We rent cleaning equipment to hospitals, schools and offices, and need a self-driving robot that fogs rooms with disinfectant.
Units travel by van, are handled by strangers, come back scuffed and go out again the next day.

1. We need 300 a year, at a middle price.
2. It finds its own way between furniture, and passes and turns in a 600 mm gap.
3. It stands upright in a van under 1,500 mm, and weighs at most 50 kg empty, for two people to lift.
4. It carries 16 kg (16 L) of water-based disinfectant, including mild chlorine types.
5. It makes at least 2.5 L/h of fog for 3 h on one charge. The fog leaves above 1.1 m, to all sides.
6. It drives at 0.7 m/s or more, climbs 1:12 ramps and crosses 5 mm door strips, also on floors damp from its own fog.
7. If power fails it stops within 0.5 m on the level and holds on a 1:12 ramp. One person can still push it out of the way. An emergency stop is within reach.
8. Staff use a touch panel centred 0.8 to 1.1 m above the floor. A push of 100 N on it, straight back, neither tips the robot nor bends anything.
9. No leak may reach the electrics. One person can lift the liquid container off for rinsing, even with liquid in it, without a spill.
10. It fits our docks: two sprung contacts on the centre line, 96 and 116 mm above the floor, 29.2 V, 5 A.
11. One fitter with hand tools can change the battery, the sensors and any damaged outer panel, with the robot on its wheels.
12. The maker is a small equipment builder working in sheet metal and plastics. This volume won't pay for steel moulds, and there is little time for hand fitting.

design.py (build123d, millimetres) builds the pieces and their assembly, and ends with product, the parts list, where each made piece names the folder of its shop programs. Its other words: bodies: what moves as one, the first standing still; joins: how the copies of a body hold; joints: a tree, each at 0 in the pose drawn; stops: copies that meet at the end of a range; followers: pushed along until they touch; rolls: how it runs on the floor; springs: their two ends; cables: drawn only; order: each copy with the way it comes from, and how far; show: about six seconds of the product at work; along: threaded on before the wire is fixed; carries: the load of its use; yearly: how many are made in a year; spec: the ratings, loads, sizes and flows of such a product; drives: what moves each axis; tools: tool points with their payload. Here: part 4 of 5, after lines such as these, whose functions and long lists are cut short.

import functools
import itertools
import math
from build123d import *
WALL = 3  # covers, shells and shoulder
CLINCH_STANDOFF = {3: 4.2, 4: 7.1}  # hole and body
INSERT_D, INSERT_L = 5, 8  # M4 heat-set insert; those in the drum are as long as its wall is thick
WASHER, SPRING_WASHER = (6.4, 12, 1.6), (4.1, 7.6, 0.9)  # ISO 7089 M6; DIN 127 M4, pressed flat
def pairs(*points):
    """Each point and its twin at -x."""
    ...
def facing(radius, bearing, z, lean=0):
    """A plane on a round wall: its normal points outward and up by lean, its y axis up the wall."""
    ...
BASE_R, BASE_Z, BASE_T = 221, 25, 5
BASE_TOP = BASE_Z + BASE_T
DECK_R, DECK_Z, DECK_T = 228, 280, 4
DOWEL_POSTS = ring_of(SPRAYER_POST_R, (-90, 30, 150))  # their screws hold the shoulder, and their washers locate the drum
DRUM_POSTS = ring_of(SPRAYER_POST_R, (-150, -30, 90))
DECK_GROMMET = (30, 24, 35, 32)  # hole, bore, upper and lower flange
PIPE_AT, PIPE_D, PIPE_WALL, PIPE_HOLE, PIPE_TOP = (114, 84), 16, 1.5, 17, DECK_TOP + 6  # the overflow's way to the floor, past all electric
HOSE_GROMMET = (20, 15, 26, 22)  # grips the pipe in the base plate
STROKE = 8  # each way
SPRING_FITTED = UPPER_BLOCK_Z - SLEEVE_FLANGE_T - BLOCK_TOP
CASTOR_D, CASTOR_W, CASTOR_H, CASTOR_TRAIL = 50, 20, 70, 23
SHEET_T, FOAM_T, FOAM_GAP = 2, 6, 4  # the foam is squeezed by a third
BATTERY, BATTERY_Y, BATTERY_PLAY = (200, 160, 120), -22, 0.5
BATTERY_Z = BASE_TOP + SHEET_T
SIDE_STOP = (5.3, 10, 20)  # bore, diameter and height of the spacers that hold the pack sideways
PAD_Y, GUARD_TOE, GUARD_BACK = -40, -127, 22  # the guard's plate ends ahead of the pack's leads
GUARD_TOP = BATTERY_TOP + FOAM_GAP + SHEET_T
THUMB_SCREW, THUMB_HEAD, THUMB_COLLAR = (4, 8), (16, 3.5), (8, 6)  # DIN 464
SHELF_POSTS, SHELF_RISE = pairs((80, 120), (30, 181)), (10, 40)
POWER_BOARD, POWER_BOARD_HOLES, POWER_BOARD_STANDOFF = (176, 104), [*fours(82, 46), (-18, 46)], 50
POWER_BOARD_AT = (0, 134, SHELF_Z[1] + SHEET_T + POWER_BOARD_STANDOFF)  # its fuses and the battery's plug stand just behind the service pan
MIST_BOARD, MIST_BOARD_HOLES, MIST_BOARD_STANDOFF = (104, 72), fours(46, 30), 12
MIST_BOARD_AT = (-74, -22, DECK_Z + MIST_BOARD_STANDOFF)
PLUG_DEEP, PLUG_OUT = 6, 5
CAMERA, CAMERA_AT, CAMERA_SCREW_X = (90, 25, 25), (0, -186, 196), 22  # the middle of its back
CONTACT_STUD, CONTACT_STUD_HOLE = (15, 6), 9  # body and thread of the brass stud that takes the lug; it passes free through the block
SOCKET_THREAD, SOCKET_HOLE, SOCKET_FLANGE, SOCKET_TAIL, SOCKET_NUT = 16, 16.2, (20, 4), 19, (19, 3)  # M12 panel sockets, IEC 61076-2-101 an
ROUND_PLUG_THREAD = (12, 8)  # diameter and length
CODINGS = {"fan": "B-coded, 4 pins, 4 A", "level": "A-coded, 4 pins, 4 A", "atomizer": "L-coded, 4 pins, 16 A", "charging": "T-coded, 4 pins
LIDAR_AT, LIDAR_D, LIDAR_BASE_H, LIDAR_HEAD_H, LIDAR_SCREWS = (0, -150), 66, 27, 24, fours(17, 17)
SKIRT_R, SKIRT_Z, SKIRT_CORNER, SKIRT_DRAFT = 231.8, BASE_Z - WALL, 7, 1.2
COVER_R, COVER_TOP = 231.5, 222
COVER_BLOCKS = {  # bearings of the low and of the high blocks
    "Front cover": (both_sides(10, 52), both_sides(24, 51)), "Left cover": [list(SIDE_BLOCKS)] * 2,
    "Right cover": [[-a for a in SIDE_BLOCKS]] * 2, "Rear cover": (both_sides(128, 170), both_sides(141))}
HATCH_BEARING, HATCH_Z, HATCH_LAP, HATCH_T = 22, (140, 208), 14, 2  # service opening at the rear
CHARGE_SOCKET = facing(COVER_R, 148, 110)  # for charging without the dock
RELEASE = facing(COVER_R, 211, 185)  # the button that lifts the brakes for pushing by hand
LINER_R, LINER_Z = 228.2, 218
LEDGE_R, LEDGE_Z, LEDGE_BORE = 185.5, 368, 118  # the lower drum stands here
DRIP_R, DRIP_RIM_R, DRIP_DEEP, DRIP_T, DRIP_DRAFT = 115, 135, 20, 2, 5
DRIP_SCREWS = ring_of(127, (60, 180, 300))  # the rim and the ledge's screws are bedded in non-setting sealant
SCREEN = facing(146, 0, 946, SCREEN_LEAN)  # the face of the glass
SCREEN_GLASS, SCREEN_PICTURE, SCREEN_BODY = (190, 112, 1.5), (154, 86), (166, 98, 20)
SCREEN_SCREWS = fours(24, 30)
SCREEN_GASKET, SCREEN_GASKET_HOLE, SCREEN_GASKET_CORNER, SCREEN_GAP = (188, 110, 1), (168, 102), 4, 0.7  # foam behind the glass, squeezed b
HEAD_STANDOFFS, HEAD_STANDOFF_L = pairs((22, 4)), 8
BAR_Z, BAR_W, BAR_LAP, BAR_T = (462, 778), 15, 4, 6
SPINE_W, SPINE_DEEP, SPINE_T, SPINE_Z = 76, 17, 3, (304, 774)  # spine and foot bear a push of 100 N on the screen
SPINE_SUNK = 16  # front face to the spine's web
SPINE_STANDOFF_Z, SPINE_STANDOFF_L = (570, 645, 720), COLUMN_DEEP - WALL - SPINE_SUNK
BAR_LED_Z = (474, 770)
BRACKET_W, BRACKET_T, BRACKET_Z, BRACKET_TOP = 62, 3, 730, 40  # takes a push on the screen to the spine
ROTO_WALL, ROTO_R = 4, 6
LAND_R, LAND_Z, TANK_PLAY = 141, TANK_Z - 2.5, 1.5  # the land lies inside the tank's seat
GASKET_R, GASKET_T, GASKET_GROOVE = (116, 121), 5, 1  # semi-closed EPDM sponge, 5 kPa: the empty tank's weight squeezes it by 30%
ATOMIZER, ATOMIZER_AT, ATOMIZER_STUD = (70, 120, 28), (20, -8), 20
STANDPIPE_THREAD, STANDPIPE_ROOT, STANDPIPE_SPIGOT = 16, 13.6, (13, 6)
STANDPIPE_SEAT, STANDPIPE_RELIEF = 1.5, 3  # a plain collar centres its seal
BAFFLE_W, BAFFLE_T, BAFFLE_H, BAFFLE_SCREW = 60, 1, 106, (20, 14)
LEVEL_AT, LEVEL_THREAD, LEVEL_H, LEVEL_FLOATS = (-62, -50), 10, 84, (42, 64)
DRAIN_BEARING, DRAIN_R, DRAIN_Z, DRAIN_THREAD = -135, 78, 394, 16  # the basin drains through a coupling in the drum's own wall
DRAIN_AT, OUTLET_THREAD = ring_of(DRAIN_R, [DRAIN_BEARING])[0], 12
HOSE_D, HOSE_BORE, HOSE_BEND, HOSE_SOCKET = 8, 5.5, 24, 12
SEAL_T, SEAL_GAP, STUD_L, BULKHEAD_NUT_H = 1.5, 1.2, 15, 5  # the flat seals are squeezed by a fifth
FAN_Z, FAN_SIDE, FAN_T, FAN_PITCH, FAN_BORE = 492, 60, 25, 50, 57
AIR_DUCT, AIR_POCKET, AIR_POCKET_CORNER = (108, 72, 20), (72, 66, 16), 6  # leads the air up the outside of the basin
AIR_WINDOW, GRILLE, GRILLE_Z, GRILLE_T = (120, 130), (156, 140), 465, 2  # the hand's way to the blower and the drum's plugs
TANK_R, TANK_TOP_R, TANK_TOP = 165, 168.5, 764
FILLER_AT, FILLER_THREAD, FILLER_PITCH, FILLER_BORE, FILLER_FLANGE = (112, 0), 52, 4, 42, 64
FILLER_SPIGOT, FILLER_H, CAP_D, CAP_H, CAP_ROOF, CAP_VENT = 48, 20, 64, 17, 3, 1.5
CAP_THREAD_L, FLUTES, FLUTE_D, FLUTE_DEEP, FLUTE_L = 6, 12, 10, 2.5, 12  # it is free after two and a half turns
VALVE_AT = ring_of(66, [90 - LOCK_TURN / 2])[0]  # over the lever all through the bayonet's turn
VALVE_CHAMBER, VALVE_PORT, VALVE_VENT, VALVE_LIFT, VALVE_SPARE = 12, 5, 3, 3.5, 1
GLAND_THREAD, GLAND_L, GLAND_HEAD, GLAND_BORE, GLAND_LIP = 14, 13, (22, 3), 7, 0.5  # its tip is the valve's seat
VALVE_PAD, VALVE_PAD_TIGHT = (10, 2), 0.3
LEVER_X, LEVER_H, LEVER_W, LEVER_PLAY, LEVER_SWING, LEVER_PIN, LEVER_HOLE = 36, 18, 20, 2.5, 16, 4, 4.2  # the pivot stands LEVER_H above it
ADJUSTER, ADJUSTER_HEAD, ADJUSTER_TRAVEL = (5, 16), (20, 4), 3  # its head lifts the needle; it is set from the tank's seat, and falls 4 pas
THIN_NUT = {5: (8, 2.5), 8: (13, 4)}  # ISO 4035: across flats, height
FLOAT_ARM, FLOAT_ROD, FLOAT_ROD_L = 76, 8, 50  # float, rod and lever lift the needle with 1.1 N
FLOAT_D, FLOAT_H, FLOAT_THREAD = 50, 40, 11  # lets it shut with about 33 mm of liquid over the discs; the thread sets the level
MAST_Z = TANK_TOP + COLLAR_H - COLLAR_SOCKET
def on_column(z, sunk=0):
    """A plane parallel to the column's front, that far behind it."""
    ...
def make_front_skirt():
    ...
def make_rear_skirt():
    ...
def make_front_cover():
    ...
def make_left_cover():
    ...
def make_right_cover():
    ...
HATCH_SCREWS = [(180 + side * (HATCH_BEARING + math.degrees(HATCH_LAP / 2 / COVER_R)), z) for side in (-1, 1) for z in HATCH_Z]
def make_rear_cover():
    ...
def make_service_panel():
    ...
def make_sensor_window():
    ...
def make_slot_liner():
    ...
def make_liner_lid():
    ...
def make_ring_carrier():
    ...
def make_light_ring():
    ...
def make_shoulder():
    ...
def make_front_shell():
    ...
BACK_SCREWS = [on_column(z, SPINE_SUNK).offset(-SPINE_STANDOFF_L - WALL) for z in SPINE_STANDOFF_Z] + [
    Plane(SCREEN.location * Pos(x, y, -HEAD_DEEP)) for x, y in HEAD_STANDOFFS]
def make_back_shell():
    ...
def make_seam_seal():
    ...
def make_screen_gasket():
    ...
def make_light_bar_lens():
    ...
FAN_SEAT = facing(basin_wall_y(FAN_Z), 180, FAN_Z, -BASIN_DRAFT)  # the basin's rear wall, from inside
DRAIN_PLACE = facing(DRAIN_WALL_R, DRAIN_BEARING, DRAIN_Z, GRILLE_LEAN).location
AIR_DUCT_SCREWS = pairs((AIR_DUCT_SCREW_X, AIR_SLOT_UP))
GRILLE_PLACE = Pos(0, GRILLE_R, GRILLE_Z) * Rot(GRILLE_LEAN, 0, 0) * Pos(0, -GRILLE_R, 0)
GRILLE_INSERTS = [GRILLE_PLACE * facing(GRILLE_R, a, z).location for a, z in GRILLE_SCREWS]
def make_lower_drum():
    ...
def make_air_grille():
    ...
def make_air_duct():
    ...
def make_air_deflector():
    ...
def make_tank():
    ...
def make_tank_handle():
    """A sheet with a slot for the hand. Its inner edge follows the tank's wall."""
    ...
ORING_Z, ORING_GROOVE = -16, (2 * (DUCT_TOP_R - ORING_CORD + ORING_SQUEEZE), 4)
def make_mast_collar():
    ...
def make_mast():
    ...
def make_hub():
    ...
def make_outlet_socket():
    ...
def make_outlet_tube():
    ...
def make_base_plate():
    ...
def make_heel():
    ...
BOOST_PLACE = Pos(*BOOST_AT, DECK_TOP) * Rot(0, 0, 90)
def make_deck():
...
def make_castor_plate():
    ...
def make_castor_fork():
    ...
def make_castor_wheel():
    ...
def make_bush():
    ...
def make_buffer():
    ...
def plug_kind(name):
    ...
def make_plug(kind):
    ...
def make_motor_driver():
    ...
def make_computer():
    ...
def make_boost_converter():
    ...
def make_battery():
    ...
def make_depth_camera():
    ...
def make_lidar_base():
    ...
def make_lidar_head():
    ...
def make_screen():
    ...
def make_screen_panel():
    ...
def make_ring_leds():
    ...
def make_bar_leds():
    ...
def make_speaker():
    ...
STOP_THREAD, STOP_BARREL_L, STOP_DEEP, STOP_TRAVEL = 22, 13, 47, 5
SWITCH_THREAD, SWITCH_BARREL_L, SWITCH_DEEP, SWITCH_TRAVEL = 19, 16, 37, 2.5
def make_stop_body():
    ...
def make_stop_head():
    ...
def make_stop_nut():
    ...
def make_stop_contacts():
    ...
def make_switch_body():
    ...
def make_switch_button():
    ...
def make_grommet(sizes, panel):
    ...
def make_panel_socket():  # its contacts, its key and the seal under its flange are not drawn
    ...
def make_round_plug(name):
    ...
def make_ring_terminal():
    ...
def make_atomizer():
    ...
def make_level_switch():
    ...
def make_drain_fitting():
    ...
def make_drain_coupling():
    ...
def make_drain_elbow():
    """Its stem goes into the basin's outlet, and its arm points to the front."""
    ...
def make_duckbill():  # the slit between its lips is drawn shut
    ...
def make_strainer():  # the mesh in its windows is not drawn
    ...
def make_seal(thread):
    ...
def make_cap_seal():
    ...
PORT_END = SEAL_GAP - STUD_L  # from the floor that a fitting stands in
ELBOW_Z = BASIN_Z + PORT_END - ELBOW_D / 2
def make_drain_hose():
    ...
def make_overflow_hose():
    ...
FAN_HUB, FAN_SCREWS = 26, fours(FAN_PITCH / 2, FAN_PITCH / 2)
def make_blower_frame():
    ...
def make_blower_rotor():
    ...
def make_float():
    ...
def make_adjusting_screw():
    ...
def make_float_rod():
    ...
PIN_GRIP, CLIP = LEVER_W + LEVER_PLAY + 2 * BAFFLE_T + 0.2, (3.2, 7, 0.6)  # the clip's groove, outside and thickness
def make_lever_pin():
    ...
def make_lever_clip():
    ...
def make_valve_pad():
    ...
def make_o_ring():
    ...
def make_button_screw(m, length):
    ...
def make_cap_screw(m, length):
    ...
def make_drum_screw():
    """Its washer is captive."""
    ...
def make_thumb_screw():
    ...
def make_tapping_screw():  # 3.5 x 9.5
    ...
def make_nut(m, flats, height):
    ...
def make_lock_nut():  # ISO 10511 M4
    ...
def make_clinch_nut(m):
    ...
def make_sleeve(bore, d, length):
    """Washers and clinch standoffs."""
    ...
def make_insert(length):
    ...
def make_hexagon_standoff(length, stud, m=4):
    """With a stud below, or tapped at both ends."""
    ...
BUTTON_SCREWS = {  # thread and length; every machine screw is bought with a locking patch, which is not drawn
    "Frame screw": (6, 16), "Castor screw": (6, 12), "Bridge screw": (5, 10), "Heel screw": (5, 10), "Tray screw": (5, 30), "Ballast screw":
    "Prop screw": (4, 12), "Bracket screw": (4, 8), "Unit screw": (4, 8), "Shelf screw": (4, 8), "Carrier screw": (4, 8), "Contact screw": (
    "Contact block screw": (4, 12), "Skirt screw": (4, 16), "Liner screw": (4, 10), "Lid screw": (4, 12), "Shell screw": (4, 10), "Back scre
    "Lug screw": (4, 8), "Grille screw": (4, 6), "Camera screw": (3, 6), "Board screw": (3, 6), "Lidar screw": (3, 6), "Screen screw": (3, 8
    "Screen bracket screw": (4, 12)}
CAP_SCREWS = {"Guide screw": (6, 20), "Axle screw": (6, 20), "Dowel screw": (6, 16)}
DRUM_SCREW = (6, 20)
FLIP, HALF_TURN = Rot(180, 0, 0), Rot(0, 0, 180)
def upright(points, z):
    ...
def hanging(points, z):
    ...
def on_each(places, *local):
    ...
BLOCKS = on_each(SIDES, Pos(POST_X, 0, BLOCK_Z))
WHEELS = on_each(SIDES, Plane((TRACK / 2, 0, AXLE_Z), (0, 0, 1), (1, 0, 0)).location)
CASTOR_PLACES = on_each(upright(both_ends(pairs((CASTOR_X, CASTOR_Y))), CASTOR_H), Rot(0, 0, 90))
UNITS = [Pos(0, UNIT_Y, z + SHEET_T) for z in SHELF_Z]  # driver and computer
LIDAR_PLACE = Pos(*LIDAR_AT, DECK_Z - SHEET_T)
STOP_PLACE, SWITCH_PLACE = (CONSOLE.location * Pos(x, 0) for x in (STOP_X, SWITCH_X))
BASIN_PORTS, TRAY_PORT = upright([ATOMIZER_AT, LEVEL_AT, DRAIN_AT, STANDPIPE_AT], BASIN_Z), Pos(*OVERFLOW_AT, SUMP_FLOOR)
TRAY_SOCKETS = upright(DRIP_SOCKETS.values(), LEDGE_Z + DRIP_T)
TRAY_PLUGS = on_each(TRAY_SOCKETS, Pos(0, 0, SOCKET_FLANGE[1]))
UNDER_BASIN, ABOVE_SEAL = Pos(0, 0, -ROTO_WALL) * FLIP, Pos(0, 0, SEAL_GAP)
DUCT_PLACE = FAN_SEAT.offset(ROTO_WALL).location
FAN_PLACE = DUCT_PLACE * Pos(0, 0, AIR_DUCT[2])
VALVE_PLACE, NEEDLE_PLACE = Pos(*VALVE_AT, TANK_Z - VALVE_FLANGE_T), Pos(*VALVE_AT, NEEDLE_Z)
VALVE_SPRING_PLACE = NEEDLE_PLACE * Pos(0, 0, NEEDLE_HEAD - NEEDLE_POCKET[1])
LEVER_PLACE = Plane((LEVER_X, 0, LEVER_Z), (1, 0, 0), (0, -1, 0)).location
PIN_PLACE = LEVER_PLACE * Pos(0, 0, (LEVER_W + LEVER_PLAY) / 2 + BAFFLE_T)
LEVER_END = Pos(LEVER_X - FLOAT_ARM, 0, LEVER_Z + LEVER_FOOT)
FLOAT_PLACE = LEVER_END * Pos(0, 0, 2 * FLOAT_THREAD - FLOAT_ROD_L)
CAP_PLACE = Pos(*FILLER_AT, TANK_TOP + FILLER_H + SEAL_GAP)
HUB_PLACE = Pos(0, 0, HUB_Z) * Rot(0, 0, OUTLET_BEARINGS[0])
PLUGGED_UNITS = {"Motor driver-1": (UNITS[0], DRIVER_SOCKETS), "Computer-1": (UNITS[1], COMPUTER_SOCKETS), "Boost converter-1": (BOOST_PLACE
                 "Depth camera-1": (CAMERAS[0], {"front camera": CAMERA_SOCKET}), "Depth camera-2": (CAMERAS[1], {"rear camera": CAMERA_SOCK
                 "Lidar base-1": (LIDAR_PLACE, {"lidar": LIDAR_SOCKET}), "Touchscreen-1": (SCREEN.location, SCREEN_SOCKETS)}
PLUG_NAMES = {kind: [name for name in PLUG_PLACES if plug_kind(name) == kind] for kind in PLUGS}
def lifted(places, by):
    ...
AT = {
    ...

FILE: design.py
    "Shell screw": [on_spine(x, z, SPINE_T) for x, z in SHELL_BLOCKS[:-2]],
    "Screen bracket screw": [on_spine(x, z, SPINE_T + BRACKET_T) for x, z in SHELL_BLOCKS[-2:]],
    "Screen screw": [on_screen(x, y, SCREEN_BODY[2] + BRACKET_T) for x, y in SCREEN_SCREWS],
    "Back screw": [plane.location * FLIP for plane in BACK_SCREWS],
    "Drum washer": upright(DOWEL_POSTS, LEDGE_Z),
    "Dowel screw": upright(DOWEL_POSTS, LEDGE_Z + WASHER[2]),
    "Drum screw": upright(DRUM_POSTS, LEDGE_Z + ROTO_WALL + WASHER[2]),
    "Screw pad": upright(DRIP_SCREWS, LEDGE_Z - WALL) + [facing(PAD_SEAT, a, z).location for a, z in HATCH_SCREWS],
    "Baffle screw": on_each([BASIN_PORTS[0] * ABOVE_SEAL], *lifted(BAFFLE_SCREWS, BAFFLE_T)),
    "Blower screw": on_each([FAN_PLACE], *upright(FAN_SCREWS, FAN_T), *upright(AIR_DUCT_SCREWS, 0)),
    "Blower nut": on_each([DUCT_PLACE], *hanging(FAN_SCREWS, AIR_POCKET[2]), *hanging(AIR_DUCT_SCREWS, -ROTO_WALL - BAFFLE_T)),
    "Grille screw": lifted(GRILLE_INSERTS, GRILLE_T),
    "Tapping screw": upright(DRIP_SCREWS, LEDGE_Z + DRIP_T) + [facing(COVER_R + HATCH_T, a, z).location for a, z in HATCH_SCREWS],
}

if __name__ == "__main__":
    post, sprayer_post, guide, bridge, shelf = make_post(), make_sprayer_post(), make_guide(), make_castor_bridge(), make_shelf()
    castor_plate, castor_fork, castor_wheel = make_castor_plate(), make_castor_fork(), make_castor_wheel()
    wheel_block, upper_block, axle_cap, bush, buffer = make_wheel_block(), make_upper_block(), make_axle_cap(), make_bush(), make_buffer()
    spring, stop_sleeve, tyre, skirt_spacer = make_spring(), make_stop_sleeve(), make_tyre(), make_skirt_spacer()
    brake, brake_disc, camera = make_hub_motor_brake(), make_hub_motor_brake_disc(), make_depth_camera()
    stator, shell, magnets, bearing = make_hub_motor_stator(), make_hub_motor_shell(), make_hub_motor_magnets(), make_hub_motor_bearing()
    cover_block, shell_block, contact, terminal = make_cover_block(), make_shell_block(), make_charging_contact(), make_ring_terminal()
    speaker, speaker_gasket, outlet_socket, outlet_tube = make_speaker(), make_speaker_gasket(), make_outlet_socket(), make_outlet_tube()
    deck_grommet, tank_stud, panel_socket = make_grommet(DECK_GROMMET, DECK_T), make_tank_stud(), make_panel_socket()
    tank_handle = make_tank_handle()
    drain_fitting, drain_seal, screw_pad = make_drain_fitting(), make_seal(OUTLET_THREAD), make_screw_pad()
    assembly = Compound(children=[
        Pos(0, 0, BASE_Z) * make_base_plate(),  # Base plate-1
        Location() * make_heel(),  # Heel-1
        Pos(0, 0, DECK_Z) * make_deck(),  # Deck-1
        *[at * post for at in AT["Post"]],  # Post
        *[at * sprayer_post for at in AT["Sprayer post"]],  # Sprayer post
        *[at * bridge for at in AT["Castor bridge"]],  # Castor bridge
        *[at * make_hexagon_standoff(CASTOR_H - BASE_TOP, 0) for at in AT["Bridge prop"]],  # Bridge prop
        *[at * castor_plate for at in AT["Castor"]],  # Castor plate
        *[at * castor_fork for at in AT["Castor"]],  # Castor fork
        *[at * castor_wheel for at in AT["Castor"]],  # Castor wheel
        *[at * guide for at in AT["Guide"]],  # Guide
        *[at * wheel_block for at in AT["Wheel block"]],  # Wheel block
        *[at * bush for at in AT["Bush"]],  # Bush
        *[at * axle_cap for at in AT["Axle cap"]],  # Axle cap
        *[at * buffer for at in AT["Buffer"]],  # Buffer
        *[at * spring for at in AT["Spring"]],  # Spring
        *[at * stop_sleeve for at in AT["Stop sleeve"]],  # Stop sleeve
        *[at * upper_block for at in AT["Upper block"]],  # Upper block
        *[at * stator for at in WHEELS],  # Hub motor stator
        *[at * shell for at in WHEELS],  # Hub motor shell
        *[at * brake for at in WHEELS],  # Hub motor brake
        *[at * brake_disc for at in WHEELS],  # Hub motor brake disc
        *[at * magnets for at in AT["Hub motor magnets"]],  # Hub motor magnets
        *[at * bearing for at in AT["Hub motor bearing"]],  # Hub motor bearing
        *[at * tyre for at in WHEELS],  # Tyre
        Location() * make_battery_tray(),  # Battery tray-1
        *[at * make_sleeve(*SIDE_STOP) for at in AT["Side stop"]],  # Side stop
        Pos(0, BATTERY_Y, BATTERY_Z) * make_battery(),  # Battery-1
        Pos(0, PAD_Y, GUARD_TOP - SHEET_T - FOAM_T) * make_battery_pad(),  # Battery pad-1
        Location() * make_battery_guard(),  # Battery guard-1
        Location() * make_ballast(),  # Ballast-1
        Pos(POWER_BOARD_AT) * make_power_board(),  # Power board-1
        *[at * shelf for at in AT["Shelf"]],  # Shelf
        *[at * make_hexagon_standoff(SHELF_RISE[0], 8) for at in AT["Short standoff"]],  # Short standoff
        *[at * make_hexagon_standoff(SHELF_RISE[1], 8) for at in AT["Long standoff"]],  # Long standoff
        UNITS[0] * make_motor_driver(),  # Motor driver-1
        UNITS[1] * make_computer(),  # Computer-1
        Location() * make_camera_bracket(),  # Camera bracket-1
        Location() * make_rear_camera_bracket(),  # Rear camera bracket-1
        *[at * camera for at in AT["Depth camera"]],  # Depth camera
        Location() * make_contact_block(),  # Contact block-1
        *[at * contact for at in AT["Charging contact"]],  # Charging contact
        *[at * terminal for at in AT["Ring terminal"]],  # Ring terminal
        *[at * make_hexagon_standoff(*CONTACT_STUD) for at in AT["Contact stud"]],  # Contact stud
        *[at * make_sleeve(*SPRING_WASHER) for at in AT["Spring washer"]],  # Spring washer
        Location() * make_front_skirt(),  # Front skirt-1
        Location() * make_rear_skirt(),  # Rear skirt-1
        Location() * make_front_cover(),  # Front cover-1
        Location() * make_left_cover(),  # Left cover-1
        Location() * make_right_cover(),  # Right cover-1
        Location() * make_rear_cover(),  # Rear cover-1
        Location() * make_sensor_window(),  # Sensor window-1
        Location() * make_service_panel(),  # Service panel-1
        *[at * cover_block for at in AT["Cover block"]],  # Cover block
        *[at * skirt_spacer for at in AT["Skirt spacer"]],  # Skirt spacer
        *[at * screw_pad for at in AT["Screw pad"]],  # Screw pad
        Location() * make_slot_liner(),  # Slot liner-1
        Pos(0, 0, LINER_Z + WALL) * make_liner_lid(),  # Liner lid-1
        Pos(0, 0, DECK_Z - SHEET_T) * make_lidar_plate(),  # Lidar plate-1
        LIDAR_PLACE * make_lidar_base(),  # Lidar base-1
        LIDAR_PLACE * make_lidar_head(),  # Lidar head-1
        Location() * make_ring_carrier(),  # Ring carrier-1
        Location() * make_ring_leds(),  # Ring LED strip-1
        Location() * make_light_ring(),  # Light ring-1
        Pos(MIST_BOARD_AT) * make_mist_board(),  # Mist board-1
        BOOST_PLACE * make_boost_converter(),  # Boost converter-1
        *[at * deck_grommet for at in AT["Deck grommet"]],  # Deck grommet
        Location() * make_shoulder(),  # Shoulder-1
        *[at * speaker_gasket for at in AT["Speaker"]],  # Speaker gasket
        *[at * speaker for at in AT["Speaker"]],  # Speaker
        STOP_PLACE * make_stop_body(),  # Emergency stop body-1
        STOP_PLACE * make_stop_head(),  # Emergency stop head-1
        STOP_PLACE * Pos(0, 0, -WALL) * FLIP * make_stop_nut(),  # Emergency stop nut-1
        STOP_PLACE * Rot(0, 0, 90) * make_stop_contacts(),  # Emergency stop contacts-1
        SWITCH_PLACE * make_switch_body(),  # Power switch body-1
        SWITCH_PLACE * make_switch_button(),  # Power switch button-1
        SWITCH_PLACE * Pos(0, 0, -WALL) * FLIP * make_nut(SWITCH_THREAD, 22, 3),  # Power switch nut-1
        RELEASE.location * make_switch_body(),  # Brake release body-1
        RELEASE.location * make_switch_button(),  # Brake release button-1
        RELEASE.offset(-WALL - 0.27).location * FLIP * Rot(0, 0, 30) * make_nut(SWITCH_THREAD, 22, 3),  # Brake release nut-1
        Location() * make_spine_foot(),  # Spine foot-1
        SPINE_PLACE.location * make_spine(),  # Spine-1
        Location() * make_screen_bracket(),  # Screen bracket-1
        Location() * make_front_shell(),  # Front shell-1
        Location() * make_back_shell(),  # Back shell-1
        Location() * make_seam_seal(),  # Seam seal-1
        SCREEN.offset(-SCREEN_GLASS[2] - SCREEN_GAP).location * make_screen_gasket(),  # Screen gasket-1
        *[at * shell_block for at in AT["Shell block"]],  # Shell block
        on_column(sum(BAR_Z) / 2, WALL + 0.3).location * make_light_bar_lens(),  # Light bar lens-1
        on_column(BAR_LED_Z[0], SPINE_SUNK).location * make_bar_leds(),  # Bar LED strip-1
        SCREEN.location * make_screen(),  # Touchscreen-1
        SCREEN.location * make_screen_panel(),  # Touchscreen panel-1
        Pos(0, 0, LEDGE_Z) * make_drip_tray(),  # Drip tray-1
        TRAY_SOCKETS[0] * panel_socket,  # Fan socket-1
        TRAY_SOCKETS[1] * panel_socket,  # Level socket-1
        TRAY_SOCKETS[2] * panel_socket,  # Atomizer socket-1
        CHARGE_SOCKET.location * panel_socket,  # Charging socket-1
        *[at * make_nut(SOCKET_THREAD, *SOCKET_NUT) for at in AT["Socket nut"]],  # Socket nut
        TRAY_PLUGS[0] * make_round_plug("fan"),  # Fan plug-1
        TRAY_PLUGS[1] * make_round_plug("level"),  # Level plug-1
        TRAY_PLUGS[2] * make_round_plug("atomizer"),  # Atomizer plug-1
        Pos(*PIPE_AT, SKIRT_Z) * make_overflow_pipe(),  # Overflow pipe-1
        Pos(*PIPE_AT, BASE_TOP) * make_grommet(HOSE_GROMMET, BASE_T),  # Hose grommet-1
        Location() * make_lower_drum(),  # Lower drum-1
        GRILLE_PLACE * make_air_grille(),  # Air grille-1
        DUCT_PLACE * make_air_duct(),  # Air duct-1
        FAN_SEAT.location * make_air_deflector(),  # Air deflector-1
        FAN_PLACE * make_blower_frame(),  # Blower frame-1
        FAN_PLACE * make_blower_rotor(),  # Blower rotor-1
        BASIN_PORTS[0] * ABOVE_SEAL * make_atomizer(),  # Atomizer-1
        BASIN_PORTS[0] * make_seal(ATOMIZER_STUD),  # Atomizer seal-1
        BASIN_PORTS[0] * UNDER_BASIN * make_nut(ATOMIZER_STUD, 26, BULKHEAD_NUT_H),  # Atomizer nut-1
        BASIN_PORTS[0] * ABOVE_SEAL * make_baffle(),  # Baffle-1
        BASIN_PORTS[1] * ABOVE_SEAL * make_level_switch(),  # Level switch-1
        BASIN_PORTS[1] * make_seal(LEVEL_THREAD),  # Level switch seal-1
        BASIN_PORTS[1] * UNDER_BASIN * make_nut(LEVEL_THREAD, 15, BULKHEAD_NUT_H),  # Level switch nut-1
        BASIN_PORTS[3] * ABOVE_SEAL * make_standpipe(),  # Standpipe-1
        BASIN_PORTS[3] * make_seal(STANDPIPE_THREAD),  # Standpipe seal-1
        BASIN_PORTS[3] * UNDER_BASIN * make_nut(STANDPIPE_THREAD, 20, BULKHEAD_NUT_H),  # Standpipe nut-1
        BASIN_PORTS[3] * Pos(0, 0, PORT_END) * make_duckbill(),  # Duckbill-1
        *[at * drain_fitting for at in AT["Drain fitting"]],  # Drain fitting
        *[at * drain_seal for at in AT["Drain fitting seal"]],  # Drain fitting seal
        *[at * make_nut(OUTLET_THREAD, 17, BULKHEAD_NUT_H) for at in AT["Drain fitting nut"]],  # Drain fitting nut
        Pos(*DRAIN_AT, ELBOW_Z) * Rot(0, 0, DRAIN_BEARING) * make_drain_elbow(),  # Drain elbow-1
        Location() * make_drain_hose(),  # Drain hose-1
        Location() * make_overflow_hose(),  # Overflow hose-1
        DRAIN_PLACE * make_drain_coupling(),  # Drain coupling-1
        DRAIN_PLACE * Pos(0, 0, -ROTO_WALL - 0.3) * FLIP * Rot(0, 0, 30) * make_nut(DRAIN_THREAD, 20, BULKHEAD_NUT_H),  # Drain coupling nut-1
        Pos(0, 0, LAND_Z - GASKET_GROOVE) * make_tank_gasket(),  # Tank gasket-1
        Location() * make_tank(),  # Tank-1
        Pos(*FILLER_AT, TANK_TOP) * make_filler_neck(),  # Filler neck-1
        Pos(*FILLER_AT, TANK_TOP + STRAINER_Z) * make_strainer(),  # Strainer-1
        CAP_PLACE * make_filler_cap(),  # Filler cap-1
        CAP_PLACE * Pos(0, 0, -SEAL_T) * make_cap_seal(),  # Cap seal-1
        *[at * tank_stud for at in AT["Tank stud"]],  # Tank stud
        *[at * tank_handle for at in AT["Tank handle"]],  # Tank handle
        VALVE_PLACE * make_valve_body(),  # Valve body-1
        VALVE_PLACE * Pos(0, 0, -SEAL_GAP) * make_valve_gland(),  # Valve gland-1
        VALVE_PLACE * Pos(0, 0, -SEAL_T) * make_seal(GLAND_THREAD),  # Valve gland seal-1
        NEEDLE_PLACE * make_valve_needle(),  # Valve needle-1
        NEEDLE_PLACE * Pos(0, 0, -VALVE_PAD[1]) * make_valve_pad(),  # Valve pad-1
        VALVE_SPRING_PLACE * make_valve_spring(),  # Valve spring-1
        Pos(LEVER_PLACE.position) * make_lever_bracket(),  # Lever bracket-1
        LEVER_PLACE * make_float_lever(),  # Float lever-1
        PIN_PLACE * make_lever_pin(),  # Lever pin-1
        PIN_PLACE * Pos(0, 0, -PIN_GRIP - CLIP[2]) * make_lever_clip(),  # Lever clip-1
        LEVER_END * Pos(0, 0, FLOAT_THREAD) * make_float_rod(),  # Float rod-1
        FLOAT_PLACE * make_float(),  # Float-1
        *[at * make_nut(FLOAT_ROD, *THIN_NUT[FLOAT_ROD]) for at in AT["Float nut"]],  # Float nut
        Pos(VALVE_AT[0], 0, ADJUSTER_Z) * make_adjusting_screw(),  # Adjusting screw-1
        Pos(VALVE_AT[0], 0, LEVER_Z + LEVER_TOP) * make_nut(ADJUSTER[0], *THIN_NUT[ADJUSTER[0]]),  # Adjusting nut-1
        Pos(0, 0, TANK_TOP) * make_mast_collar(),  # Mast collar-1
        Pos(0, 0, TANK_TOP + ORING_Z) * make_o_ring(),  # O-ring-1
        Pos(0, 0, MAST_Z) * make_mast(),  # Mast-1
        HUB_PLACE * make_hub(),  # Hub-1
        *[at * outlet_socket for at in AT["Outlet socket"]],  # Outlet socket
        *[at * outlet_tube for at in AT["Outlet tube"]],  # Outlet tube
        *[at * make_plug("Signal plug") for at in AT["Signal plug"]],  # Signal plug
        *[at * make_plug("Supply plug") for at in AT["Supply plug"]],  # Supply plug
        *[at * make_plug("Enable plug") for at in AT["Enable plug"]],  # Enable plug
        *[at * make_plug("Power plug") for at in AT["Power plug"]],  # Power plug
        *[at * make_plug("Motor plug") for at in AT["Motor plug"]],  # Motor plug
        *[at * make_plug("Boost plug") for at in AT["Boost plug"]],  # Boost plug
        *[at * make_insert(INSERT_L) for at in AT["Insert"]],  # Insert
        *[at * make_insert(ROTO_WALL) for at in AT["Grille insert"]],  # Grille insert
        *[at * make_clinch_nut(6) for at in AT["Castor nut"]],  # Castor nut
        *[at * make_clinch_nut(4) for at in AT["Shelf nut"]],  # Shelf nut
        *[at * make_clinch_nut(5) for at in AT["Spine nut"]],  # Spine nut
        *[at * make_clinch_nut(3) for at in AT["Board nut"]],  # Board nut
        *[at * make_hexagon_standoff(POWER_BOARD_STANDOFF, 6, 3) for at in AT["Board standoff"]],  # Board standoff
        *[at * make_sleeve(3, CLINCH_STANDOFF[3], MIST_BOARD_STANDOFF) for at in AT["Deck standoff"]],  # Deck standoff
        *[at * make_sleeve(4, CLINCH_STANDOFF[4], SPINE_STANDOFF_L) for at in AT["Spine standoff"]],  # Spine standoff
        *[at * make_sleeve(4, CLINCH_STANDOFF[4], HEAD_STANDOFF_L) for at in AT["Head standoff"]],  # Head standoff
        *[at * make_sleeve(*WASHER) for at in AT["Drum washer"]],  # Drum washer
        *[at * make_lock_nut() for at in AT["Blower nut"]],  # Blower nut
        *[at * make_tapping_screw() for at in AT["Tapping screw"]],  # Tapping screw
        *[at * make_button_screw(*BUTTON_SCREWS["Frame screw"]) for at in AT["Frame screw"]],  # Frame screw
        *[at * make_button_screw(*BUTTON_SCREWS["Castor screw"]) for at in AT["Castor screw"]],  # Castor screw
        *[at * make_button_screw(*BUTTON_SCREWS["Bridge screw"]) for at in AT["Bridge screw"]],  # Bridge screw
        *[at * make_button_screw(*BUTTON_SCREWS["Heel screw"]) for at in AT["Heel screw"]],  # Heel screw
        *[at * make_button_screw(*BUTTON_SCREWS["Tray screw"]) for at in AT["Tray screw"]],  # Tray screw
        *[at * make_button_screw(*BUTTON_SCREWS["Ballast screw"]) for at in AT["Ballast screw"]],  # Ballast screw
        *[at * make_thumb_screw() for at in AT["Thumb screw"]],  # Thumb screw
        *[at * make_button_screw(*BUTTON_SCREWS["Foot screw"]) for at in AT["Foot screw"]],  # Foot screw
        *[at * make_button_screw(*BUTTON_SCREWS["Spine screw"]) for at in AT["Spine screw"]],  # Spine screw
        *[at * make_button_screw(*BUTTON_SCREWS["Prop screw"]) for at in AT["Prop screw"]],  # Prop screw
        *[at * make_button_screw(*BUTTON_SCREWS["Bracket screw"]) for at in AT["Bracket screw"]],  # Bracket screw
        *[at * make_button_screw(*BUTTON_SCREWS["Unit screw"]) for at in AT["Unit screw"]],  # Unit screw
        *[at * make_button_screw(*BUTTON_SCREWS["Shelf screw"]) for at in AT["Shelf screw"]],  # Shelf screw
        *[at * make_button_screw(*BUTTON_SCREWS["Carrier screw"]) for at in AT["Carrier screw"]],  # Carrier screw
        *[at * make_button_screw(*BUTTON_SCREWS["Contact screw"]) for at in AT["Contact screw"]],  # Contact screw
        *[at * make_button_screw(*BUTTON_SCREWS["Contact block screw"]) for at in AT["Contact block screw"]],  # Contact block screw
        *[at * make_button_screw(*BUTTON_SCREWS["Lug screw"]) for at in AT["Lug screw"]],  # Lug screw
        *[at * make_button_screw(*BUTTON_SCREWS["Skirt screw"]) for at in AT["Skirt screw"]],  # Skirt screw
        *[at * make_button_screw(*BUTTON_SCREWS["Liner screw"]) for at in AT["Liner screw"]],  # Liner screw
        *[at * make_button_screw(*BUTTON_SCREWS["Lid screw"]) for at in AT["Lid screw"]],  # Lid screw
        *[at * make_button_screw(*BUTTON_SCREWS["Shell screw"]) for at in AT["Shell screw"]],  # Shell screw
        *[at * make_button_screw(*BUTTON_SCREWS["Screen bracket screw"]) for at in AT["Screen bracket screw"]],  # Screen bracket screw
        *[at * make_button_screw(*BUTTON_SCREWS["Back screw"]) for at in AT["Back screw"]],  # Back screw
        *[at * make_button_screw(*BUTTON_SCREWS["Blower screw"]) for at in AT["Blower screw"]],  # Blower screw
        *[at * make_button_screw(*BUTTON_SCREWS["Grille screw"]) for at in AT["Grille screw"]],  # Grille screw
        *[at * make_button_screw(*BUTTON_SCREWS["Camera screw"]) for at in AT["Camera screw"]],  # Camera screw
        *[at * make_button_screw(*BUTTON_SCREWS["Board screw"]) for at in AT["Board screw"]],  # Board screw
        *[at * make_button_screw(*BUTTON_SCREWS["Lidar screw"]) for at in AT["Lidar screw"]],  # Lidar screw
        *[at * make_button_screw(*BUTTON_SCREWS["Screen screw"]) for at in AT["Screen screw"]],  # Screen screw
        *[at * make_button_screw(*BUTTON_SCREWS["Baffle screw"]) for at in AT["Baffle screw"]],  # Baffle screw

        *[at * make_cap_screw(*CAP_SCREWS["Guide screw"]) for at in AT["Guide screw"]],  # Guide screw
        *[at * make_cap_screw(*CAP_SCREWS["Axle screw"]) for at in AT["Axle screw"]],  # Axle screw
        *[at * make_cap_screw(*CAP_SCREWS["Dowel screw"]) for at in AT["Dowel screw"]],  # Dowel screw
        *[at * make_drum_screw() for at in AT["Drum screw"]],  # Drum screw
    ])


# ======== The product

def copies(name, *which):
    """The names of a piece's copies: all, or those with these numbers."""
    return [f"{name}-{k}" for k in which or range(1, len(AT[name]) + 1)]


def span(first, count):
    return range(first, first + count)


def xyz(vector):
    return [round(v, 3) for v in Vector(vector)]


def way_of(place):
    return Plane(place).z_dir


def made(material, finish, **more):
    return {"material": material, "finish": finish, **more}


def bought(name, material, finish, grams, *threads, **more):
    return {"bought": name, "material": material, "finish": finish, "grams": grams, **({"threads": list(threads)} if threads else {}), **more}


PITCH = {3: 0.5, 4: 0.7, 5: 0.8, 6: 1, 8: 1.25, 14: 2}


def tapped(d, place, deep, pitch=None, male=False):
    """A thread that runs that deep under the place."""
    return {"male": male, "d": d, "pitch": pitch or PITCH[d], "from": xyz(place.position), "to": xyz((place * Pos(0, 0, -deep)).position)}


def stud(d, pitch, length):
    return tapped(d, Location(), length, pitch, male=True)


def in_nut(d, pitch, height=BULKHEAD_NUT_H):
    return tapped(d, FLIP, height, pitch)


WHITE, DRUM_WHITE, PIPE_WHITE, GLOW = "#f1eff3 plastic", "#dedbe6 plastic", "#e4e1ea plastic", "#dff3ff plastic"
MADE = {
    "Base plate": made("mild steel S235", "black paint"),
    "Deck": made("mild steel S235", "black paint"),
    "Post": made("aluminium 6061-T6", "black anodised aluminium"),
    "Sprayer post": made("aluminium 6061-T6", "aluminium"),
    "Castor bridge": made("mild steel S235", "zinc steel"),
    "Guide": made("stainless steel 303", "stainless steel"),
    "Wheel block": made("aluminium 6061-T6", "aluminium"),
    "Axle cap": made("structural steel S355", "zinc steel"),
    "Spring": made("spring steel", "steel"),
    "Stop sleeve": made("acetal (POM)", "white plastic"),
    "Upper block": made("aluminium 6061-T6", "aluminium"),
    "Heel": made("structural steel S355", "zinc steel"),
    "Battery tray": made("galvanised steel DX51D", "zinc steel"),
    "Battery pad": made("foam", "black rubber"),
    "Battery guard": made("galvanised steel DX51D", "zinc steel"),
    "Ballast": made("mild steel S235", "zinc steel"),
    "Power board": made("FR4", "green"),
    "Shelf": made("galvanised steel DX51D", "zinc steel"),
    "Camera bracket": made("galvanised steel DX51D", "zinc steel"),
    "Contact block": made("acetal (POM)", "black plastic"),
    "Charging contact": made("brass C360", "nickel"),
    "Front skirt": made("ABS", "#6b6c74 plastic"),
    "Rear skirt": made("ABS", "#6b6c74 plastic"),
    "Front cover": made("ABS", WHITE),
    "Rear cover": made("ABS", WHITE),
    "Sensor window": made("acrylic", "#08080b plastic"),
    "Service panel": made("ABS", WHITE),
    "Cover block": made("ABS", WHITE),
    "Slot liner": made("ABS", "#0c0c10 plastic"),
    "Ring carrier": made("ABS", "#0c0c10 plastic"),
    "Light ring": made("acrylic", GLOW),
    "Mist board": made("FR4", "green"),
    "Shoulder": made("ABS", WHITE),
    "Speaker gasket": made("foam", "black rubber"),
    "Spine foot": made("mild steel S235", "zinc steel"),
    "Spine": made("mild steel S235", "zinc steel"),
    "Screen bracket": made("structural steel S355", "zinc steel"),
    "Front shell": made("ABS", WHITE),
    "Back shell": made("ABS", WHITE),
    "Shell block": made("ABS", WHITE),
    "Light bar lens": made("acrylic", GLOW),
    "Drip tray": made("PP", "light grey plastic"),
    "Lower drum": made("HDPE", DRUM_WHITE),
    "Air grille": made("ABS", DRUM_WHITE),
    "Baffle": made("stainless steel 316", "stainless steel"),
    "Tank gasket": made("foam", "dark grey rubber"),
    "Tank": made("HDPE", DRUM_WHITE),
    "Filler neck": made("HDPE", DRUM_WHITE, threads=[tapped(FILLER_THREAD, Pos(0, 0, FILLER_H), FILLER_H - FILLER_FLANGE_T - THREAD_RELIEF, FILLER_PITCH, male=True)]),
    "Filler cap": made("PP", DRUM_WHITE, threads=[tapped(FILLER_THREAD, Pos(0, 0, -THREAD_RELIEF), CAP_THREAD_L, FILLER_PITCH)]),
    "Valve body": made("HDPE", "white plastic", threads=[tapped(GLAND_THREAD, FLIP, VALVE_THREAD_L)]),
    "Valve gland": made("PVC", "grey plastic", threads=[tapped(GLAND_THREAD, Pos(0, 0, GLAND_L), GLAND_L - GLAND_RELIEF, male=True)]),
    "Valve needle": made("stainless steel 316", "stainless steel"),
    "Mast collar": made("PVC", PIPE_WHITE),
    "Mast": made("PVC", PIPE_WHITE),
    "Hub": made("PVC", PIPE_WHITE),
    "Outlet socket": made("PVC", PIPE_WHITE),
    "Outlet tube": made("PVC", PIPE_WHITE),
    "Screw pad": made("ABS", WHITE),
    "Left cover": made("ABS", WHITE),
    "Right cover": made("ABS", WHITE),
    "Tank stud": made("HDPE", DRUM_WHITE),
    "Tank handle": made("HDPE", DRUM_WHITE),
    "Rear camera bracket": made("galvanised steel DX51D", "zinc steel"),
    "Overflow pipe": made("PVC", "dark grey plastic"),
    "Air duct": made("PVC", "grey plastic"),
    "Air deflector": made("stainless steel 316", "stainless steel"),
    "Float lever": made("PP", "white plastic"),
    "Lever bracket": made("stainless steel 316", "stainless steel"),
    "Valve spring": made("stainless steel 304", "stainless steel"),
    "Screen gasket": made("foam", "black rubber"),
    "Skirt spacer": made("acetal (POM)", "white plastic"),
    "Liner lid": made("ABS", "#0c0c10 plastic"),
    "Lidar plate": made("galvanised steel DX51D", "zinc steel"),
    "Standpipe": made("PVC", "grey plastic", threads=[tapped(STANDPIPE_THREAD, Pos(0, 0, -STANDPIPE_SEAT - STANDPIPE_RELIEF), STUD_L - STANDPIPE_SEAT - STANDPIPE_RELIEF, 1.5, male=True)]),
}

HUB_MOTOR = "brushless hub motor wheel 160 x 45, 24 V 100 W, with Hall sensors, 4096 count encoder and spring-applied brake 24 V 7 W, 3 N m"
CASTOR = "swivel castor, top plate 60 x 60, 50 x 20 rubber, 40 kg"
LIDAR = "2D lidar scanner 25 m, 10 Hz, 5 V 2 W, with its motor and encoder"
BLOWER = "sealed fan 60 x 25 with brushless motor, IP68, 24 V 3 W"
TOUCHSCREEN = "7 inch 1024 x 600 open-frame touchscreen computer, 12 V 8 W"
STOP = "emergency stop button 22 mm, 30 mm head, twist release, 2 NC"
SWITCH = "panel push button 19 mm, latching, flush, 5 A"
RELEASE_SWITCH = "panel push button 19 mm, latching, flush, two-pole changeover, 24 V 3 A, with ring lamp"
BOUGHT = {
    "Hub motor stator": bought(HUB_MOTOR, "steel", "copper", 940),
    "Hub motor shell": bought(HUB_MOTOR, "aluminium", "black paint", 560),
    "Hub motor brake": bought(HUB_MOTOR, "steel", "blackened steel", 260),
    "Hub motor brake disc": bought(HUB_MOTOR, "steel", "steel", 45),
    "Hub motor magnets": bought(HUB_MOTOR, "steel", "nickel", 270),
    "Hub motor bearing": bought(HUB_MOTOR, "steel", "steel", 36),
    "Tyre": bought(HUB_MOTOR, "rubber", "black rubber", 400),
    "Castor plate": bought(CASTOR, "zinc steel", "zinc steel", 86),
    "Castor fork": bought(CASTOR, "zinc steel", "zinc steel", 93),
    "Castor wheel": bought(CASTOR, "rubber", "grey", 33),
    "Bush": bought("flanged plain bush 12 x 14 x 15, flange 20, plastic", "filled pa6 with solid lubricant", "dark grey plastic", 1.12),
    "Buffer": bought("rubber washer 12 x 19 x 3, NBR", "rubber", "black rubber", 0.6),
    "Bridge prop": bought("hexagon standoff M4 x 40, female-female, 7 across flats, brass", "brass", "brass", 12.78, tapped(4, FLIP, 10), tapped(4, Pos(0, 0, 40), 10)),
    **{name: bought(f"male-female hexagon standoff M4 x {length} + 8, 7 across flats, brass", "brass", "brass", grams, stud(4, 0.7, 8), tapped(4, Pos(0, 0, length), 8))
       for name, length, grams in zip(("Short standoff", "Long standoff"), SHELF_RISE, (3.6, 14.43))},
    "Board standoff": bought("male-female hexagon standoff M3 x 50 + 6, 5.5 across flats, brass", "brass", "brass", 11.1, stud(3, 0.5, 6), tapped(3, Pos(0, 0, POWER_BOARD_STANDOFF), 6)),
    "Contact stud": bought("male-female hexagon standoff M4 x 15 + 6, 7 across flats, brass", "brass", "brass", 5.2,
                           stud(4, 0.7, CONTACT_STUD[1]), tapped(4, Pos(0, 0, CONTACT_STUD[0]), 8)),
    "Spring washer": bought("spring washer DIN 127 M4", "spring steel", "zinc steel", 0.2),
    "Drum screw": bought("socket cap screw M6 x 20 with captive washer, A4", "stainless steel 316", "stainless steel", 7.5,
                         tapped(DRUM_SCREW[0], Pos(0, 0, -WASHER[2]), DRUM_SCREW[1] - WASHER[2], male=True)),
    "Thumb screw": bought("knurled thumb screw M4 x 8, with collar, head 16 x 9.5", "zinc steel", "zinc steel", 8.6, stud(THUMB_SCREW[0], 0.7, THUMB_SCREW[1])),
    "Side stop": bought("aluminium round spacer M5 x 20, plain, outside 10", "aluminium", "aluminium", 3.1),
    "Battery": bought("lithium iron phosphate battery 25.6 V 30 Ah with hand grips, protection board, thermistor, gauge and RS-485 port", "ABS", "blue plastic", 7000),
    "Motor driver": bought("dual hub motor servo driver 24 V, 2 x 15 A, CAN, with enable input and brake output", "aluminium", "black anodised aluminium", 420),
    "Computer": bought("fanless navigation computer 12 V 15 W with Wi-Fi, inertial sensor and audio amplifier", "aluminium", "aluminium", 520),
    "Depth camera": bought("depth camera 90 x 25 x 25, USB 5 V 2 W", "aluminium", "dark grey paint", 75, *[tapped(3, at, 6) for at in hanging(pairs((CAMERA_SCREW_X, 0)), 0)]),
    "Lidar base": bought(LIDAR, "PC", "black plastic", 120, *[tapped(3, at, 6) for at in upright(LIDAR_SCREWS, 0)]),
    "Lidar head": bought(LIDAR, "PC", "black plastic", 65),
    "Boost converter": bought("boost converter 24 V to 48 V, 250 W, potted", "aluminium", "aluminium", 450),
    "Touchscreen": bought(TOUCHSCREEN, "glass", "#050507 plastic", 430, *[tapped(3, at, 6) for at in hanging(SCREEN_SCREWS, -SCREEN_BODY[2])]),
    "Touchscreen panel": bought(TOUCHSCREEN, "glass", "#3f86e0 plastic", 50),
    "Ring LED strip": bought("self-adhesive LED strip 10 mm, cool white, 24 V 7 W", "silicone", "white plastic", 35),
    "Bar LED strip": bought("self-adhesive LED strip 10 mm, cool white, 24 V 2 W", "silicone", "white plastic", 8),
    "Speaker": bought("speaker 50 mm, 8 ohm 2 W", "steel", "black paint", 32),
    "Emergency stop body": bought(STOP, "pa6", "yellow plastic", 14, stud(STOP_THREAD, 1.5, STOP_BARREL_L)),
    "Emergency stop head": bought(STOP, "pa6", "red plastic", 9),
    "Emergency stop nut": bought("fixing ring M22 x 1.5", "pa6", "grey plastic", 4, in_nut(STOP_THREAD, 1.5, 6)),
    "Emergency stop contacts": bought(STOP, "pa6", "grey plastic", 28),
    "Power switch body": bought(SWITCH, "stainless steel 304", "stainless steel", 21.6, stud(SWITCH_THREAD, 1, SWITCH_BARREL_L)),
    "Power switch button": bought(SWITCH, "stainless steel 304", "stainless steel", 3.6),
    "Brake release body": bought(RELEASE_SWITCH, "stainless steel 304", "stainless steel", 21.6, stud(SWITCH_THREAD, 1, SWITCH_BARREL_L)),
    "Brake release button": bought(RELEASE_SWITCH, "stainless steel 304", "stainless steel", 3.6),
    **{f"{name} nut": bought("panel nut M19 x 1", "nickel brass", "nickel", 4.2, in_nut(SWITCH_THREAD, 1, 3)) for name in ("Power switch", "Brake release")},
    "Blower frame": bought(BLOWER, "PBT-GF30", "black plastic", 55),
    "Blower rotor": bought(BLOWER, "PBT-GF30", "black plastic", 20),
    "Atomizer": bought("submersible ultrasonic atomizer, six 20 mm discs, 1.7 MHz, 48 V 160 W, 3 L/h, with dry-run and 55 C cut-out, stud with flats",
                       "stainless steel 316", "stainless steel", 620, stud(ATOMIZER_STUD, 1.5, STUD_L), *[tapped(3, at, 7) for at in BAFFLE_SCREWS]),
    "Level switch": bought("two-level float switch M10, PP, 24 V 0.5 A", "PP", "white plastic", 16, stud(LEVEL_THREAD, 1.5, STUD_L)),
    "Drain fitting": bought("tank outlet M12 with push-in fitting for 8 mm tube, PP", "PP", "white plastic", 3, stud(OUTLET_THREAD, 1.5, STUD_L)),
    "Drain elbow": bought("push-in stem elbow for 8 mm tube, PP", "PP", "white plastic", 3),
    "Drain coupling": bought("self-sealing panel coupling M16 with push-in fitting for 8 mm tube, PP", "PP", "light grey plastic", 6, stud(DRAIN_THREAD, 1.5, STUD_L)),
    **{f"{name} nut": bought(f"lock nut M{d} x 1.5, PP", "PP", "white plastic", round(d * d / 200, 1), in_nut(d, 1.5))
       for name, d in (("Atomizer", ATOMIZER_STUD), ("Level switch", LEVEL_THREAD), ("Drain fitting", OUTLET_THREAD), ("Drain coupling", DRAIN_THREAD),
                       ("Standpipe", STANDPIPE_THREAD))},
    **{f"{name} seal": bought(f"flat seal {d} x {d + 8} x 1.5, FKM", "rubber FKM", "black rubber", round(d / 20, 1))
       for name, d in (("Atomizer", ATOMIZER_STUD), ("Level switch", LEVEL_THREAD), ("Drain fitting", OUTLET_THREAD), ("Valve gland", GLAND_THREAD),
                       ("Standpipe", STANDPIPE_THREAD))},
    "Duckbill": bought("duckbill valve for a 13 mm spigot, silicone, opens at 3 mbar", "silicone", "red rubber", 1),
    "Cap seal": bought("flat seal 42 x 52 x 1.5, FKM", "rubber FKM", "black rubber", 2),
    **{name: bought("polyurethane tube 8 x 5.5", "TPU", "clear", grams, tube=HOSE_D, flexible=True) for name, grams in (("Drain hose", 3), ("Overflow hose", 7))},
    "Float": bought("hollow float 50 x 40 with M8 thread, PP", "PP", "white plastic", 18, tapped(FLOAT_ROD, Location(), FLOAT_THREAD + 3)),
    "Adjusting screw": bought("knurled screw M5 x 16, flat head 20 x 4, PP", "PP", "white plastic", 1.4, stud(ADJUSTER[0], 0.8, ADJUSTER[1])),
    "Lever pin": bought("grooved clevis pin 4 x 27, A4", "stainless steel 316", "stainless steel", 2.9),
    "Valve pad": bought("tap washer 10 x 2.7 x 2, FKM", "rubber FKM", "black rubber", 0.3),
    "Strainer": bought("filler strainer basket 38 x 60, 0.3 mm mesh, PP", "PP", "white plastic", 8),
    "O-ring": {"bought": "ORING 83x3", "material": "silicone"},  # 40 Shore A
    "Seam seal": bought("self-adhesive EPDM sponge wedge profile 13 x 3, white", "foam", "#f1eff3 rubber", 10),
    "Deck grommet": bought("rubber grommet for a 30 mm hole, 30 x 24, 4 mm panel", "rubber", "black rubber", 4),
    "Hose grommet": bought("rubber grommet for a 20 mm hole, 20 x 15, 5 mm panel", "rubber EPDM", "black rubber", 2.5),
    **{f"{name.capitalize()} socket": bought(f"M12 panel socket with leads, {coding}, M16 x 1.5, IP67", "nickel brass", "nickel", 22, stud(SOCKET_THREAD, 1.5, STUD_L),
                                             tapped(ROUND_PLUG_THREAD[0], Pos(0, 0, SOCKET_FLANGE[1]), ROUND_PLUG_THREAD[1] + 1, 1)) for name, coding in CODINGS.items()},
    "Socket nut": bought("panel nut M16 x 1.5", "nickel brass", "nickel", 2.8, in_nut(SOCKET_THREAD, 1.5, SOCKET_NUT[1])),
    **{f"{name.capitalize()} plug": bought(f"M12 cable plug, {CODINGS[name]}, {kind}, IP67", "PA6", "black plastic", grams, stud(ROUND_PLUG_THREAD[0], 1, ROUND_PLUG_THREAD[1]))
       for name, kind, grams in (("fan", "moulded on", 14), ("level", "field-wired, with screw terminals and gland", 23), ("atomizer", "moulded on", 14))},
    "Ring terminal": bought("insulated cable lug for M4, 2.5 mm2", "copper, tinned", "tin", 0.8),
    "Signal plug": bought("keyed cable plug 9 x 6, 3 A", "PA6", "white plastic", 1),
    "Supply plug": bought("keyed cable plug 7 x 8, 5 A", "PA6", "black plastic", 1),
    "Enable plug": bought("keyed cable plug 12 x 5, 3 A", "PA6", "green plastic", 1),
    "Power plug": bought("keyed cable plug 16 x 9, 15 A", "PA6", "yellow plastic", 4),
    "Motor plug": bought("keyed cable plug 20 x 8, 15 A, with signal pins", "PA6", "black plastic", 4),
    "Boost plug": bought("keyed cable plug 13 x 10, 10 A", "PA6", "blue plastic", 3),
}
STANDARD = {
    "Insert": f"INSERT M4x{INSERT_L}", "Grille insert": f"INSERT M4x{ROTO_WALL}", "Castor nut": "CLINCH M6", "Shelf nut": "CLINCH M4", "Spine nut": "CLINCH M5",
    "Board nut": "CLINCH M3", "Deck standoff": f"STANDOFF M3x{MIST_BOARD_STANDOFF}",
    "Spine standoff": f"STANDOFF M4x{SPINE_STANDOFF_L}", "Head standoff": f"STANDOFF M4x{HEAD_STANDOFF_L}",
    "Drum washer": "ISO7089 M6", "Blower nut": "ISO10511 M4", "Float nut": f"ISO4035 M{FLOAT_ROD}", "Adjusting nut": f"ISO4035 M{ADJUSTER[0]}", "Tapping screw": "TAPPING 3.5x9.5",
    "Float rod": f"ROD M{FLOAT_ROD}x{FLOAT_ROD_L}", "Lever clip": f"DIN6799 {CLIP[0]}",
    **{name: f"ISO7380 M{m}x{length}" for name, (m, length) in BUTTON_SCREWS.items()},
    **{name: f"ISO4762 M{m}x{length}" for name, (m, length) in CAP_SCREWS.items()},
}
WETTED = ("Baffle screw", "Blower screw", "Blower nut", "Float nut", "Adjusting nut", "Float rod", "Lever clip", "Drum washer", "Dowel screw",  # in the liquid, or in the fog outside
          "Tapping screw", "Grille screw", "Back screw", "Skirt screw", "Liner screw", "Lid screw")

# ---- Bodies and joints
SIDE_NAMES = ("left", "right")
CASTOR_NAMES = ("rear right castor", "rear left castor", "front left castor", "front right castor")
UP, DOWN, FRONT, BACK = [0, 0, 1], [0, 0, -1], [0, -1, 0], [0, 1, 0]


def hinge(name, on, place, axis=None):
    return {"name": name, "type": "hinge", "on": on, "moves": name, "at": xyz(place.position), "axis": axis or xyz(way_of(place))}


def slide(name, place, ends, sign=1, **more):
    return {"name": name, "type": "slide", "on": "frame", "moves": name, "at": xyz(place.position), "axis": xyz(way_of(place) * sign), "range": ends, **more}


bodies, joints, stops, springs = {"frame": ["Base plate-1"]}, [], [], []
for k, side in enumerate(SIDE_NAMES):
    two, carrier = span(2 * k + 1, 2), f"{side} suspension"
    bodies[carrier] = [f"Wheel block-{k + 1}", f"Axle cap-{k + 1}", f"Hub motor stator-{k + 1}", f"Hub motor brake-{k + 1}", *copies("Axle screw", *two),
                       *copies("Bush", *span(4 * k + 1, 4)), *copies("Buffer", *span(2 * k + 5, 2))]
    bodies[f"{side} wheel"] = [f"Hub motor shell-{k + 1}", f"Hub motor magnets-{k + 1}", f"Hub motor brake disc-{k + 1}", f"Tyre-{k + 1}", *copies("Hub motor bearing", *two)]
    joints += [slide(carrier, BLOCKS[k], [-STROKE, STROKE]), hinge(f"{side} wheel", carrier, WHEELS[k], [1, 0, 0])]
    stops += [{"joint": carrier, "at": -STROKE, "between": [f"Bush-{4 * k + 3}", f"Buffer-{2 * k + 1}"]},
              {"joint": carrier, "at": STROKE, "between": [f"Buffer-{2 * k + 5}", f"Stop sleeve-{2 * k + 1}"]}]
    springs += [{"copy": f"Spring-{n}", "from": ["frame", xyz((AT["Spring"][n - 1] * Pos(0, 0, SPRING_FITTED)).position)],
                 "to": [carrier, xyz(AT["Spring"][n - 1].position)]} for n in two]
for k, (name, place) in enumerate(zip(CASTOR_NAMES, CASTOR_PLACES), 1):
    bodies[name], bodies[f"{name} wheel"] = [f"Castor fork-{k}"], [f"Castor wheel-{k}"]
    joints += [hinge(name, "frame", place), hinge(f"{name} wheel", name, place * CASTOR_AXLE.location, [1, 0, 0])]
bodies.update({"lidar": ["Lidar head-1"], "blower": ["Blower rotor-1"], "tank valve": ["Valve needle-1", "Valve pad-1"],
               "float valve": ["Float lever-1", "Float rod-1", "Float-1", *copies("Float nut"), "Adjusting screw-1", "Adjusting nut-1"],
               "emergency stop": ["Emergency stop head-1"], "power switch": ["Power switch button-1"], "brake release": ["Brake release button-1"],
               "filler cap": ["Filler cap-1", "Cap seal-1"]})
joints += [hinge("lidar", "frame", LIDAR_PLACE), hinge("blower", "frame", FAN_PLACE),
           {**hinge("float valve", "frame", LEVER_PLACE, BACK), "range": [0, LEVER_SWING], "holds_by": "load"},
           slide("tank valve", NEEDLE_PLACE, [-VALVE_LIFT, VALVE_SPARE]),
           slide("emergency stop", STOP_PLACE, [0, STOP_TRAVEL], -1), slide("power switch", SWITCH_PLACE, [0, SWITCH_TRAVEL], -1),
           slide("brake release", RELEASE.location, [0, SWITCH_TRAVEL], -1),
           {**hinge("filler cap", "frame", Pos(*FILLER_AT, TANK_TOP)), "type": "screw", "pitch": FILLER_PITCH, "range": [0, 1350], "comes_out": True}]
stops += [*[{"joint": "float valve", "at": end, "between": ["Float lever-1", "Lever bracket-1"]} for end in (0, LEVER_SWING)],
          {"joint": "tank valve", "at": -VALVE_LIFT, "between": ["Valve pad-1", "Valve gland-1"]},
          {"joint": "tank valve", "at": VALVE_SPARE, "between": ["Valve needle-1", "Valve body-1"]}]
springs += [{"copy": "Valve spring-1", "from": ["frame", xyz((VALVE_SPRING_PLACE * Pos(0, 0, VALVE_SPRING_FITTED)).position)],
             "to": ["tank valve", xyz(VALVE_SPRING_PLACE.position)]}]


def joined(kind, some, others):
    """Each of some with its partner: the others are shared out evenly."""
    return [[one, others[k * len(others) // len(some)], kind] for k, one in enumerate(some)]


BLOCK_OWNERS = [cover for cover, rows in COVER_BLOCKS.items() for _ in rows[0] + rows[1]]
joins = [
    *joined("press", copies("Bush"), copies("Wheel block")),
    # Nuts and standoffs are clinched: the sheet flows into their undercut
    *joined("press", copies("Castor nut"), copies("Castor bridge")),
    *joined("press", copies("Shelf nut"), copies("Shelf")),
    *joined("press", copies("Spine nut") + copies("Spine standoff"), ["Spine-1"]),
    *joined("press", copies("Head standoff"), ["Screen bracket-1"]),
    *joined("press", copies("Board nut"), ["Shelf-2"]),
    *joined("press", copies("Deck standoff"), ["Deck-1"]),
    # The inserts are knurled and melted in
    *joined("press", copies("Insert"), copies("Cover block") + copies("Shell block")),
    *joined("press", copies("Grille insert"), ["Lower drum-1"]),
    # The plugs latch in their sockets
    *[[f"{plug_kind(name)}-{PLUG_NAMES[plug_kind(name)].index(name) + 1}", unit, "press"] for unit, (_, places) in PLUGGED_UNITS.items() for name in places],
    # The collet of a push-in fitting grips each hose
    *joined("press", ["Drain elbow-1", "Drain coupling-1"], ["Drain hose-1"]), *joined("press", copies("Drain fitting"), ["Drain elbow-1", "Overflow hose-1"]),
    ["Valve pad-1", "Valve needle-1", "press"], ["Duckbill-1", "Standpipe-1", "press"], ["Overflow pipe-1", "Hose grommet-1", "press"],
    # ABS and PVC are solvent-cemented; acrylic and speakers are bonded; LED strips, battery pad, seam seal, screen and speaker gaskets are self-adhesive
    *joined("glue", copies("Cover block"), [f"{cover}-1" for cover in BLOCK_OWNERS]),
    *joined("glue", copies("Screw pad", *span(4, 4)), ["Rear cover-1"]), ["Sensor window-1", "Front cover-1", "glue"],
    *joined("glue", copies("Shell block") + ["Light bar lens-1", "Screen gasket-1", "Seam seal-1"], ["Front shell-1"]),
    *joined("glue", ["Ring LED strip-1", "Light ring-1"], ["Ring carrier-1"]),
    *joined("glue", copies("Speaker gasket", 1, 2) + copies("Screw pad", 1, 2, 3), ["Shoulder-1"]),
    *joined("glue", copies("Speaker"), copies("Speaker gasket", 1, 2)),
    *joined("glue", copies("Outlet socket") + ["Mast-1"], ["Hub-1"]),
    *joined("glue", copies("Outlet tube"), copies("Outlet socket")),
    ["Mast-1", "Mast collar-1", "glue"], ["Bar LED strip-1", "Spine-1", "glue"], ["Battery pad-1", "Battery guard-1", "glue"],
    *joined("weld", ["Filler neck-1", "Valve body-1", *copies("Tank stud")], ["Tank-1"]),  # spin-welded
    *joined("weld", copies("Tank handle"), ["Tank-1"]),  # extrusion-welded
    ["Lever bracket-1", "Baffle-1", "weld"],  # spot-welded
    ["Strainer-1", "Filler neck-1", "rests"],
    ["Tank-1", "Lower drum-1", "rests"],  # and is locked there by the bayonet of its three studs
    ["Mast collar-1", "Tank-1", "rests"],  # and its O-ring grips in the duct
]


# ---- Order of assembly

def put(names, way=UP, travel=700, **more):
    return [{"put": [names] if isinstance(names, str) else names, "from": xyz(way), "travel": travel, **more}]


def led_in(names, *moves):
    return [{"put": [names] if isinstance(names, str) else names, "path": [xyz(move) for move in moves]}]


def from_front(names, rise):
    """Copies that come in from the front, that far above their place."""
    return led_in(names, (0, 0, rise), (0, -500, 0))


def along_axes(name, *which, sign=1, then=None, back=20):
    """Copies that come in along their own axes; with then, they reach that axis from this direction."""
    steps = {}
    for copy in copies(name, *which):
        steps.setdefault(tuple(xyz(way_of(AT[name][int(copy.rsplit("-", 1)[1]) - 1]) * sign)), []).append(copy)
    return [step for way, names in steps.items() for step in (led_in(names, Vector(way) * back, Vector(then) * 700) if then else put(names, way))]


def group(name, *steps):
    return [{"group": name, "steps": sum(steps, [])}]


def first(name):
    return [{"put": [name] if isinstance(name, str) else name}]


def plugged(unit, then=UP):
    numbers = {kind: [k for k, name in enumerate(names, 1) if name.startswith(unit)] for kind, names in PLUG_NAMES.items()}
    return [step for kind, which in numbers.items() if which for step in along_axes(kind, *which, then=then, back=PLUG_DEEP + 2)]


def bridge_steps(k):
    eight = span(8 * k + 1, 8)
    return group(f"bridge {k + 1}", first(f"Castor bridge-{k + 1}"), along_axes("Castor nut", *eight),
                 *[put([f"Castor plate-{n}", f"Castor fork-{n}", f"Castor wheel-{n}"], DOWN) for n in span(2 * k + 1, 2)],
                 along_axes("Castor screw", *eight)) + put(f"@bridge {k + 1}")
